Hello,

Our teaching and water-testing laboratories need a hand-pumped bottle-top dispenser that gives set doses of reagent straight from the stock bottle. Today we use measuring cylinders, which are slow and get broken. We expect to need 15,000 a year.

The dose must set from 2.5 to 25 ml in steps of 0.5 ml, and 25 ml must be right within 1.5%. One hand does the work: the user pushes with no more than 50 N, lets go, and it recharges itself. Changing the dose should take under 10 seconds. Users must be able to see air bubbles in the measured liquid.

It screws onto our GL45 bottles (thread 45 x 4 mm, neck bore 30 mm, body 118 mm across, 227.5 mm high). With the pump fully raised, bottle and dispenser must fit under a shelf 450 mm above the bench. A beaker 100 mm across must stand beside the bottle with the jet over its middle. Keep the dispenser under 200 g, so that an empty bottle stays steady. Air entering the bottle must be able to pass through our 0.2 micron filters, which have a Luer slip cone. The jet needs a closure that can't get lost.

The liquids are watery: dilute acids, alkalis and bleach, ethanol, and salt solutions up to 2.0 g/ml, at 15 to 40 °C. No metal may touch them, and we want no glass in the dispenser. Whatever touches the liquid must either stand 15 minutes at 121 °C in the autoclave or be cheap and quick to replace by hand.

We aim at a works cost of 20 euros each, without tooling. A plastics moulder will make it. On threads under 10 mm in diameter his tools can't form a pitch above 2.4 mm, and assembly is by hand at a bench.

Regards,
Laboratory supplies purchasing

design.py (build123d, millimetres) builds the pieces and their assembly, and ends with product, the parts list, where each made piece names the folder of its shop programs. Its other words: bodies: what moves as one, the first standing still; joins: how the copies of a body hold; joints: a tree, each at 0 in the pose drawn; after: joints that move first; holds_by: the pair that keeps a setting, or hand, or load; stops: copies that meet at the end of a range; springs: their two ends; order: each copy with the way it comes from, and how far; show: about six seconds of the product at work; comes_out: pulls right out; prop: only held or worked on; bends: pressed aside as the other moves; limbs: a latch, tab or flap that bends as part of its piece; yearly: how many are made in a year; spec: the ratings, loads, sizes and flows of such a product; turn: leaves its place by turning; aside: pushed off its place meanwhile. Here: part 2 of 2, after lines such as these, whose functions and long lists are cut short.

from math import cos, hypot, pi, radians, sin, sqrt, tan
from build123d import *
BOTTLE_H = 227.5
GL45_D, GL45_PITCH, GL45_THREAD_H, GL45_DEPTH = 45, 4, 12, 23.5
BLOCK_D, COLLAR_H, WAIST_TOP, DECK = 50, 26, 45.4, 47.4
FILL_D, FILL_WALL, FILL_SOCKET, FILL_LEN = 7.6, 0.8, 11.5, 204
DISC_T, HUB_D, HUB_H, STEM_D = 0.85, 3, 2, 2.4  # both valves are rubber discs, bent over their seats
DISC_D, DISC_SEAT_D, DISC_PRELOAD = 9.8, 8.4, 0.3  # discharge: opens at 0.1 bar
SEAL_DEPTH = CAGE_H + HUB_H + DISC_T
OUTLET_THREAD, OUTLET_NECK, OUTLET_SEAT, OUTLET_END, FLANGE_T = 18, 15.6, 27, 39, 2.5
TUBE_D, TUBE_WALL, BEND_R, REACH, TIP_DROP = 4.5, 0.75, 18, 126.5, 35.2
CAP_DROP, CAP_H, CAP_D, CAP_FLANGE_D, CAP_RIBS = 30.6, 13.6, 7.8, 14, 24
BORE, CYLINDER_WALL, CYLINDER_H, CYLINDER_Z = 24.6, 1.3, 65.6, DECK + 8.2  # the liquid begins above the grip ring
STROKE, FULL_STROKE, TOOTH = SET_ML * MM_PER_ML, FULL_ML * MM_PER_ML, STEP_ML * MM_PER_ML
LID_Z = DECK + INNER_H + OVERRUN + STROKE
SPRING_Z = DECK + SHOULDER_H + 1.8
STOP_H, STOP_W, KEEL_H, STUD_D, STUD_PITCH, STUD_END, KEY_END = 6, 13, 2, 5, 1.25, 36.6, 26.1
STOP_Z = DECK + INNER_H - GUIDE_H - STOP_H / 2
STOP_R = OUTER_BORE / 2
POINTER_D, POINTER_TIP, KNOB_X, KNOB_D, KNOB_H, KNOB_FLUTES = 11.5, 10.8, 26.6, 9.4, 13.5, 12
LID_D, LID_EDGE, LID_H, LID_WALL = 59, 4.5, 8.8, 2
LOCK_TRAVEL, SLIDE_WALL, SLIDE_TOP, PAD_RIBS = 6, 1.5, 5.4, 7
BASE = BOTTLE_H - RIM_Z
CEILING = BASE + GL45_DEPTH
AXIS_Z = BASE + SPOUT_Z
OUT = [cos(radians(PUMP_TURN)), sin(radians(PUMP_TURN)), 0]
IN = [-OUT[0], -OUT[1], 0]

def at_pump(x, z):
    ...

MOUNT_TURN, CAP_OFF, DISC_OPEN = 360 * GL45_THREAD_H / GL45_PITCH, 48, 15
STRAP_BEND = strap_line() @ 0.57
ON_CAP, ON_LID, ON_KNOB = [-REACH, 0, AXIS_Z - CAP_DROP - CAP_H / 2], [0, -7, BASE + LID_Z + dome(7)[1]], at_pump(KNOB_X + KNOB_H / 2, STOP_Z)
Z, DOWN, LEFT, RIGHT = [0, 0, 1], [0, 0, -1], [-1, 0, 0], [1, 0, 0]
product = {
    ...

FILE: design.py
    "bodies": {
        "bottle": ["Bottle-1"],
        # pump, cartridge, locking nut and valve housing unscrew from the block for servicing
        "block": ["Valve block-1", "Band-1", "Inlet ring-1", "Valve housing-1", "Valve body-1", "Valve seal-1", "Filling tube-1", "Discharge valve-1", "Sealing ring-1",
                  "Connector-1", "Locking nut-1", "Discharge tube-1", "Spout arm-1", "Stopper cap-1", "Cylinder-1", "Retainer-1", "Inner sleeve-1", "Grip ring-1"],
        # the piston stays behind when the sleeve is turned or the lock is open
        "plunger": ["Outer sleeve-1", "Lid-1", "Piston-1", "Lifting spring-1"],
        "slide": ["Lock slide-1"],
        "stop": ["Volume stop-1"],
        "pointer": ["Pointer-1"],
        "knob": ["Knob-1"],
    },
    "joins": [
        ["Band-1", "Valve block-1", "snap"],
        ["Valve seal-1", "Valve body-1", "press"],
        ["Valve body-1", "Valve housing-1", "press"],
        ["Filling tube-1", "Valve housing-1", "press"],
        ["Discharge tube-1", "Connector-1", "press"],
        ["Spout arm-1", "Connector-1", "snap"],
        ["Discharge tube-1", "Spout arm-1", "snap"],
        ["Discharge valve-1", "Connector-1", "press"],
        ["Retainer-1", "Cylinder-1", "snap"],
        ["Grip ring-1", "Inner sleeve-1", "glue"],
        ["Lid-1", "Outer sleeve-1", "weld"],  # ultrasonic
    ],
    "joints": [
        {"name": "mount", "type": "screw", "on": "bottle", "moves": "block", "at": [0, 0, BOTTLE_H], "axis": Z, "pitch": GL45_PITCH, "range": [0, MOUNT_TURN], "comes_out": True},
        {"name": "stroke", "type": "turn-slide", "on": "block", "moves": "plunger", "at": [0, 0, BASE + STOP_Z], "axis": Z, "range": {"slide": [-STROKE, FULL_STROKE - STROKE], "turn": [-180, 180]}, "after": {"volume": STROKE - FULL_STROKE}},
        {"name": "volume", "type": "slide", "on": "plunger", "moves": "stop", "at": at_pump(STOP_R, STOP_Z), "axis": Z, "range": [STROKE - FULL_STROKE, STROKE],
         "after": {"knob": 180, "pointer": STUD_PITCH / 2, "stroke.slide": -STROKE}, "holds_by": ["Pointer-1", "Outer sleeve-1"]},
        {"name": "knob", "type": "screw", "on": "stop", "moves": "knob", "at": at_pump(KNOB_X, STOP_Z), "axis": OUT, "pitch": STUD_PITCH, "range": [0, 360 * (STUD_END - KNOB_X) / STUD_PITCH], "comes_out": True},
        {"name": "pointer", "type": "slide", "on": "stop", "moves": "pointer", "at": at_pump(KNOB_X, STOP_Z), "axis": OUT, "range": [0, STUD_PITCH / 2], "after": {"knob": 180}},
        {"name": "lock", "type": "slide", "on": "plunger", "moves": "slide", "at": at_pump(0, LID_Z + SLIDE_TOP), "axis": IN, "range": [0, LOCK_TRAVEL], "holds_by": ["Lock slide-1", "Lid-1"]},
    ],
    "limbs": [
        # the cap is pulled straight off, and its weight bends the whole strap
        {"name": "cap", "of": "Stopper cap-1", "box": [[-10, -10, -20], [STRAP_BEND.X, 10, 15]], "at": [STRAP_BEND.X - REACH, 0, AXIS_Z - CAP_DROP + STRAP_BEND.Z], "axis": [0, -1, 0],
         "range": [0, CAP_OFF], "holds_by": ["Stopper cap-1", "Discharge tube-1"]},
        {"name": "filling valve", "of": "Valve seal-1", "box": [[HUB_D / 2 + 0.05, -6, -1], [6, 6, DISC_T + 0.5]], "at": [HUB_D / 2 + 0.05, 0, CEILING - SEAL_DEPTH + DISC_T / 2], "axis": [0, -1, 0], "range": [0, DISC_OPEN]},
        {"name": "discharge valve", "of": "Discharge valve-1", "box": [[HUB_D / 2 + 0.05, -5, -1], [5, 5, DISC_T + 0.5]], "at": [DISC_PRELOAD - OUTLET_SEAT - DISC_T / 2, 0, AXIS_Z + HUB_D / 2 + 0.05], "axis": [0, -1, 0], "range": [0, DISC_OPEN]},
    ],
    "stops": [
        {"joint": "mount", "at": 0, "between": ["Valve block-1", "Bottle-1"]},
        {"joint": "stroke.slide", "at": FULL_STROKE - STROKE, "between": ["Volume stop-1", "Inner sleeve-1"]},
        {"joint": "stroke.slide", "at": -STROKE, "between": ["Piston-1", "Cylinder-1"]},
        {"joint": "volume", "at": STROKE, "between": ["Volume stop-1", "Outer sleeve-1"]},
        {"joint": "volume", "at": STROKE - FULL_STROKE, "between": ["Volume stop-1", "Outer sleeve-1"]},
        {"joint": "lock", "at": 0, "between": ["Lock slide-1", "Lid-1"]},
        {"joint": "lock", "at": LOCK_TRAVEL, "between": ["Lock slide-1", "Lid-1"]},
    ],
    "bends": [["Lock slide-1", "Lid-1"], ["Lock slide-1", "Piston-1"], ["Stopper cap-1", "Discharge tube-1"],
              ["Valve seal-1", "Valve housing-1"], ["Discharge valve-1", "Valve block-1"]],
    "springs": [{"copy": "Lifting spring-1", "from": ["block", [0, 0, BASE + SPRING_Z]], "to": ["plunger", [0, 0, BASE + LID_Z]]}],
    "spec": {
        "mates": [["Valve block-1", "GL45 cap"], ["Valve block-1", "luer female lock"], ["Cylinder-1", "luer male lock"]],
        "wetted": ["Filling tube-1", "Valve housing-1", "Valve body-1", "Valve seal-1", "Inlet ring-1", "Sealing ring-1", "Valve block-1", "Cylinder-1", "Piston-1",
                   "Discharge valve-1", "Connector-1", "Discharge tube-1", "Stopper cap-1"],
        "meets": ["water", "ethanol", "bleach"], "range_c": [15, 40], "bar": 1,  # block, valves and tubes are also autoclaved, without pump and cartridge
        "loads": [{"joint": "stroke.slide", "newtons": 45}, {"in": "Cylinder-1", "bar": 1}],
        "flows": [
            {"of": "water", "bar": 0.5, "in": [0, 0, CEILING - FILL_LEN], "out": [0, 0, BASE + CYLINDER_Z + 10], "open": {"filling valve": DISC_OPEN}, "shut": {"filling valve": 0}, "bore": 2},
            {"of": "water", "bar": 1, "in": [0, 0, BASE + CYLINDER_Z + 10], "out": [-REACH, 0, AXIS_Z - TIP_DROP + 2], "open": {"discharge valve": DISC_OPEN, "cap": CAP_OFF}, "shut": {"discharge valve": 0}, "bore": 2},
        ],
        "acts": [
            {"act": "screw cap", "joint": "mount", "from": MOUNT_TURN, "to": 0, "grip": "Valve block-1", "at": [0, -BLOCK_D / 2, BASE + COLLAR_H / 2], "hold": "Bottle-1",
             "by": [["Valve block-1", "Bottle-1"]], "curve": [[MOUNT_TURN, 30], [30, 50], [0, 1500]], "source": "worked"},
            {"act": "push cap", "joint": "cap", "from": 0, "to": CAP_OFF, "grip": "Stopper cap-1", "at": ON_CAP, "hold": "Spout arm-1",
             "by": [["Stopper cap-1", "Discharge tube-1"]], "curve": [[0, 12], [0.5, 12], [2, 0], [CAP_OFF, 0]], "source": "worked"},  # once off, it hangs by its weight
            {"act": "empty and hold down", "joint": "stroke.slide", "from": 0, "to": -STROKE, "grip": "Lid-1", "at": ON_LID, "hold": "Bottle-1",
             "by": ["Lifting spring-1", ["Piston-1", "Cylinder-1"], "back pressure"], "curve": [[0, 30], [-STROKE, 39]], "source": "worked"},  # takes the spring off the stop
            {"act": "loosen knob", "joint": "knob", "from": 0, "to": 180, "grip": "Knob-1", "at": ON_KNOB, "hold": "Lid-1",
             "by": [["Knob-1", "Pointer-1"]], "curve": [[0, 110], [15, 5], [180, 5]], "source": "worked"},
            {"act": "set volume", "joint": "volume", "from": 0, "to": STROKE - FULL_STROKE, "grip": "Knob-1", "at": ON_KNOB, "hold": "Lid-1",
             "by": [["Volume stop-1", "Outer sleeve-1"]], "curve": [[0, 0.4], [STROKE - FULL_STROKE, 0.4]], "source": "worked"},
            {"act": "tighten knob", "joint": "knob", "from": 180, "to": 0, "grip": "Knob-1", "at": ON_KNOB, "hold": "Lid-1",
             "by": [["Knob-1", "Pointer-1"]], "curve": [[180, 5], [15, 5], [0, 160]], "source": "worked"},
            {"act": "let it refill", "joint": "stroke.slide", "from": -STROKE, "to": FULL_STROKE - STROKE, "grip": "Lid-1", "at": [LID_D / 2, 0, BASE + LID_Z + LID_EDGE / 2], "hold": "Bottle-1",
             "by": ["Lifting spring-1", ["Piston-1", "Cylinder-1"], "suction"], "curve": [[-STROKE, -22], [FULL_STROKE - STROKE, -6.5]], "source": "worked"},
            {"act": "dispense", "joint": "stroke.slide", "from": FULL_STROKE - STROKE, "to": -STROKE, "grip": "Lid-1", "at": ON_LID, "hold": "Bottle-1",
             "by": ["Lifting spring-1", ["Piston-1", "Cylinder-1"], "back pressure"], "curve": [[FULL_STROKE - STROKE, 24], [-STROKE, 39]], "source": "worked"},
            {"act": "push cap on", "joint": "cap", "from": CAP_OFF, "to": 0, "grip": "Stopper cap-1", "at": ON_CAP, "hold": "Spout arm-1",
             "by": [["Stopper cap-1", "Discharge tube-1"]], "curve": [[CAP_OFF, 0], [2, 0], [0, 15]], "source": "worked"},
            {"act": "open piston lock", "joint": "lock", "from": 0, "to": LOCK_TRAVEL, "grip": "Lock slide-1", "at": at_pump(LID_D / 2 - 0.3, LID_Z + 3.5), "hold": "Lid-1",
             "by": [["Lock slide-1", "Lid-1"], ["Lock slide-1", "Piston-1"]], "curve": [[0, 2], [0.6, 15], [1.5, 6], [4.5, 4], [LOCK_TRAVEL, 0]], "source": "worked"},
        ],
    },
    "order": [
        {"put": ["Bottle-1"]},
        {"group": "dispenser", "steps": [
            {"put": ["Outer sleeve-1"]},
            {"put": ["Volume stop-1"], "path": [[20 * IN[0], 20 * IN[1], 0], [0, 0, 60]]},
            {"put": ["Pointer-1"], "from": OUT, "travel": 16},
            {"put": ["Knob-1"], "from": OUT, "travel": 12},
            {"put": ["Inner sleeve-1"], "from": Z, "travel": 135},
            {"put": ["Grip ring-1"], "from": DOWN, "travel": 12},
            {"put": ["Lifting spring-1"], "from": Z, "travel": 60},
            {"put": ["Lid-1"], "from": Z, "travel": 12},
            {"put": ["Lock slide-1"], "from": IN, "travel": 62},
            {"group": "wet end", "steps": [
                {"put": ["Valve block-1"]},
                {"put": ["Band-1"], "from": RIGHT, "travel": 70},
                {"group": "filling valve", "steps": [
                    {"put": ["Valve housing-1"]},
                    {"group": "insert", "steps": [{"put": ["Valve body-1"]}, {"put": ["Valve seal-1"], "from": DOWN, "travel": 10}]},
                    {"put": ["@insert"], "from": Z, "travel": 15},
                    {"put": ["Inlet ring-1"], "from": Z, "travel": 5}]},
                {"put": ["@filling valve"], "from": DOWN, "travel": 30},
                {"group": "spout", "steps": [
                    {"put": ["Spout arm-1"]},
                    {"put": ["Discharge tube-1"], "from": DOWN, "travel": 30},
                    {"put": ["Stopper cap-1"], "from": DOWN, "travel": 35},
                    {"group": "union", "steps": [{"put": ["Connector-1"]}, {"put": ["Locking nut-1"], "from": LEFT, "travel": 45}]},
                    {"put": ["@union"], "from": RIGHT, "travel": 30},
                    {"put": ["Sealing ring-1"], "from": RIGHT, "travel": 20},
                    {"put": ["Discharge valve-1"], "from": RIGHT, "travel": 12}]},
                {"put": ["@spout"], "from": LEFT, "travel": 20},
                {"group": "cartridge", "steps": [
                    {"put": ["Cylinder-1"]},
                    {"put": ["Piston-1"], "from": Z, "travel": 40},
                    {"put": ["Retainer-1"], "from": Z, "travel": 75}]},
                {"put": ["@cartridge"], "from": Z, "travel": 20}]},
            {"put": ["@wet end"], "from": DOWN, "travel": 145, "aside": {"Lock slide-1": [LOCK_TRAVEL * IN[0], LOCK_TRAVEL * IN[1], 0]}},
            {"put": ["Filling tube-1"], "from": DOWN, "travel": 20}]},
        {"put": ["@dispenser"], "from": Z, "travel": 230},
    ],
    "show": [
        {"move": {"cap": CAP_OFF}, "seconds": 0.7},
        {"move": {"stroke.slide": -STROKE, "discharge valve": DISC_OPEN}, "seconds": 1.2},
        {"move": {"discharge valve": 0, "knob": 180, "pointer": STUD_PITCH / 2}, "seconds": 0.3},
        {"move": {"volume": STROKE - FULL_STROKE}, "seconds": 0.6},
        {"move": {"knob": 0, "pointer": 0, "filling valve": DISC_OPEN}, "seconds": 0.3},
        {"move": {"stroke.slide": FULL_STROKE - STROKE}, "seconds": 1.4},
        {"move": {"filling valve": 0, "discharge valve": DISC_OPEN}, "seconds": 0.2},
        {"move": {"stroke.slide": -STROKE}, "seconds": 1.5},
    ],
}
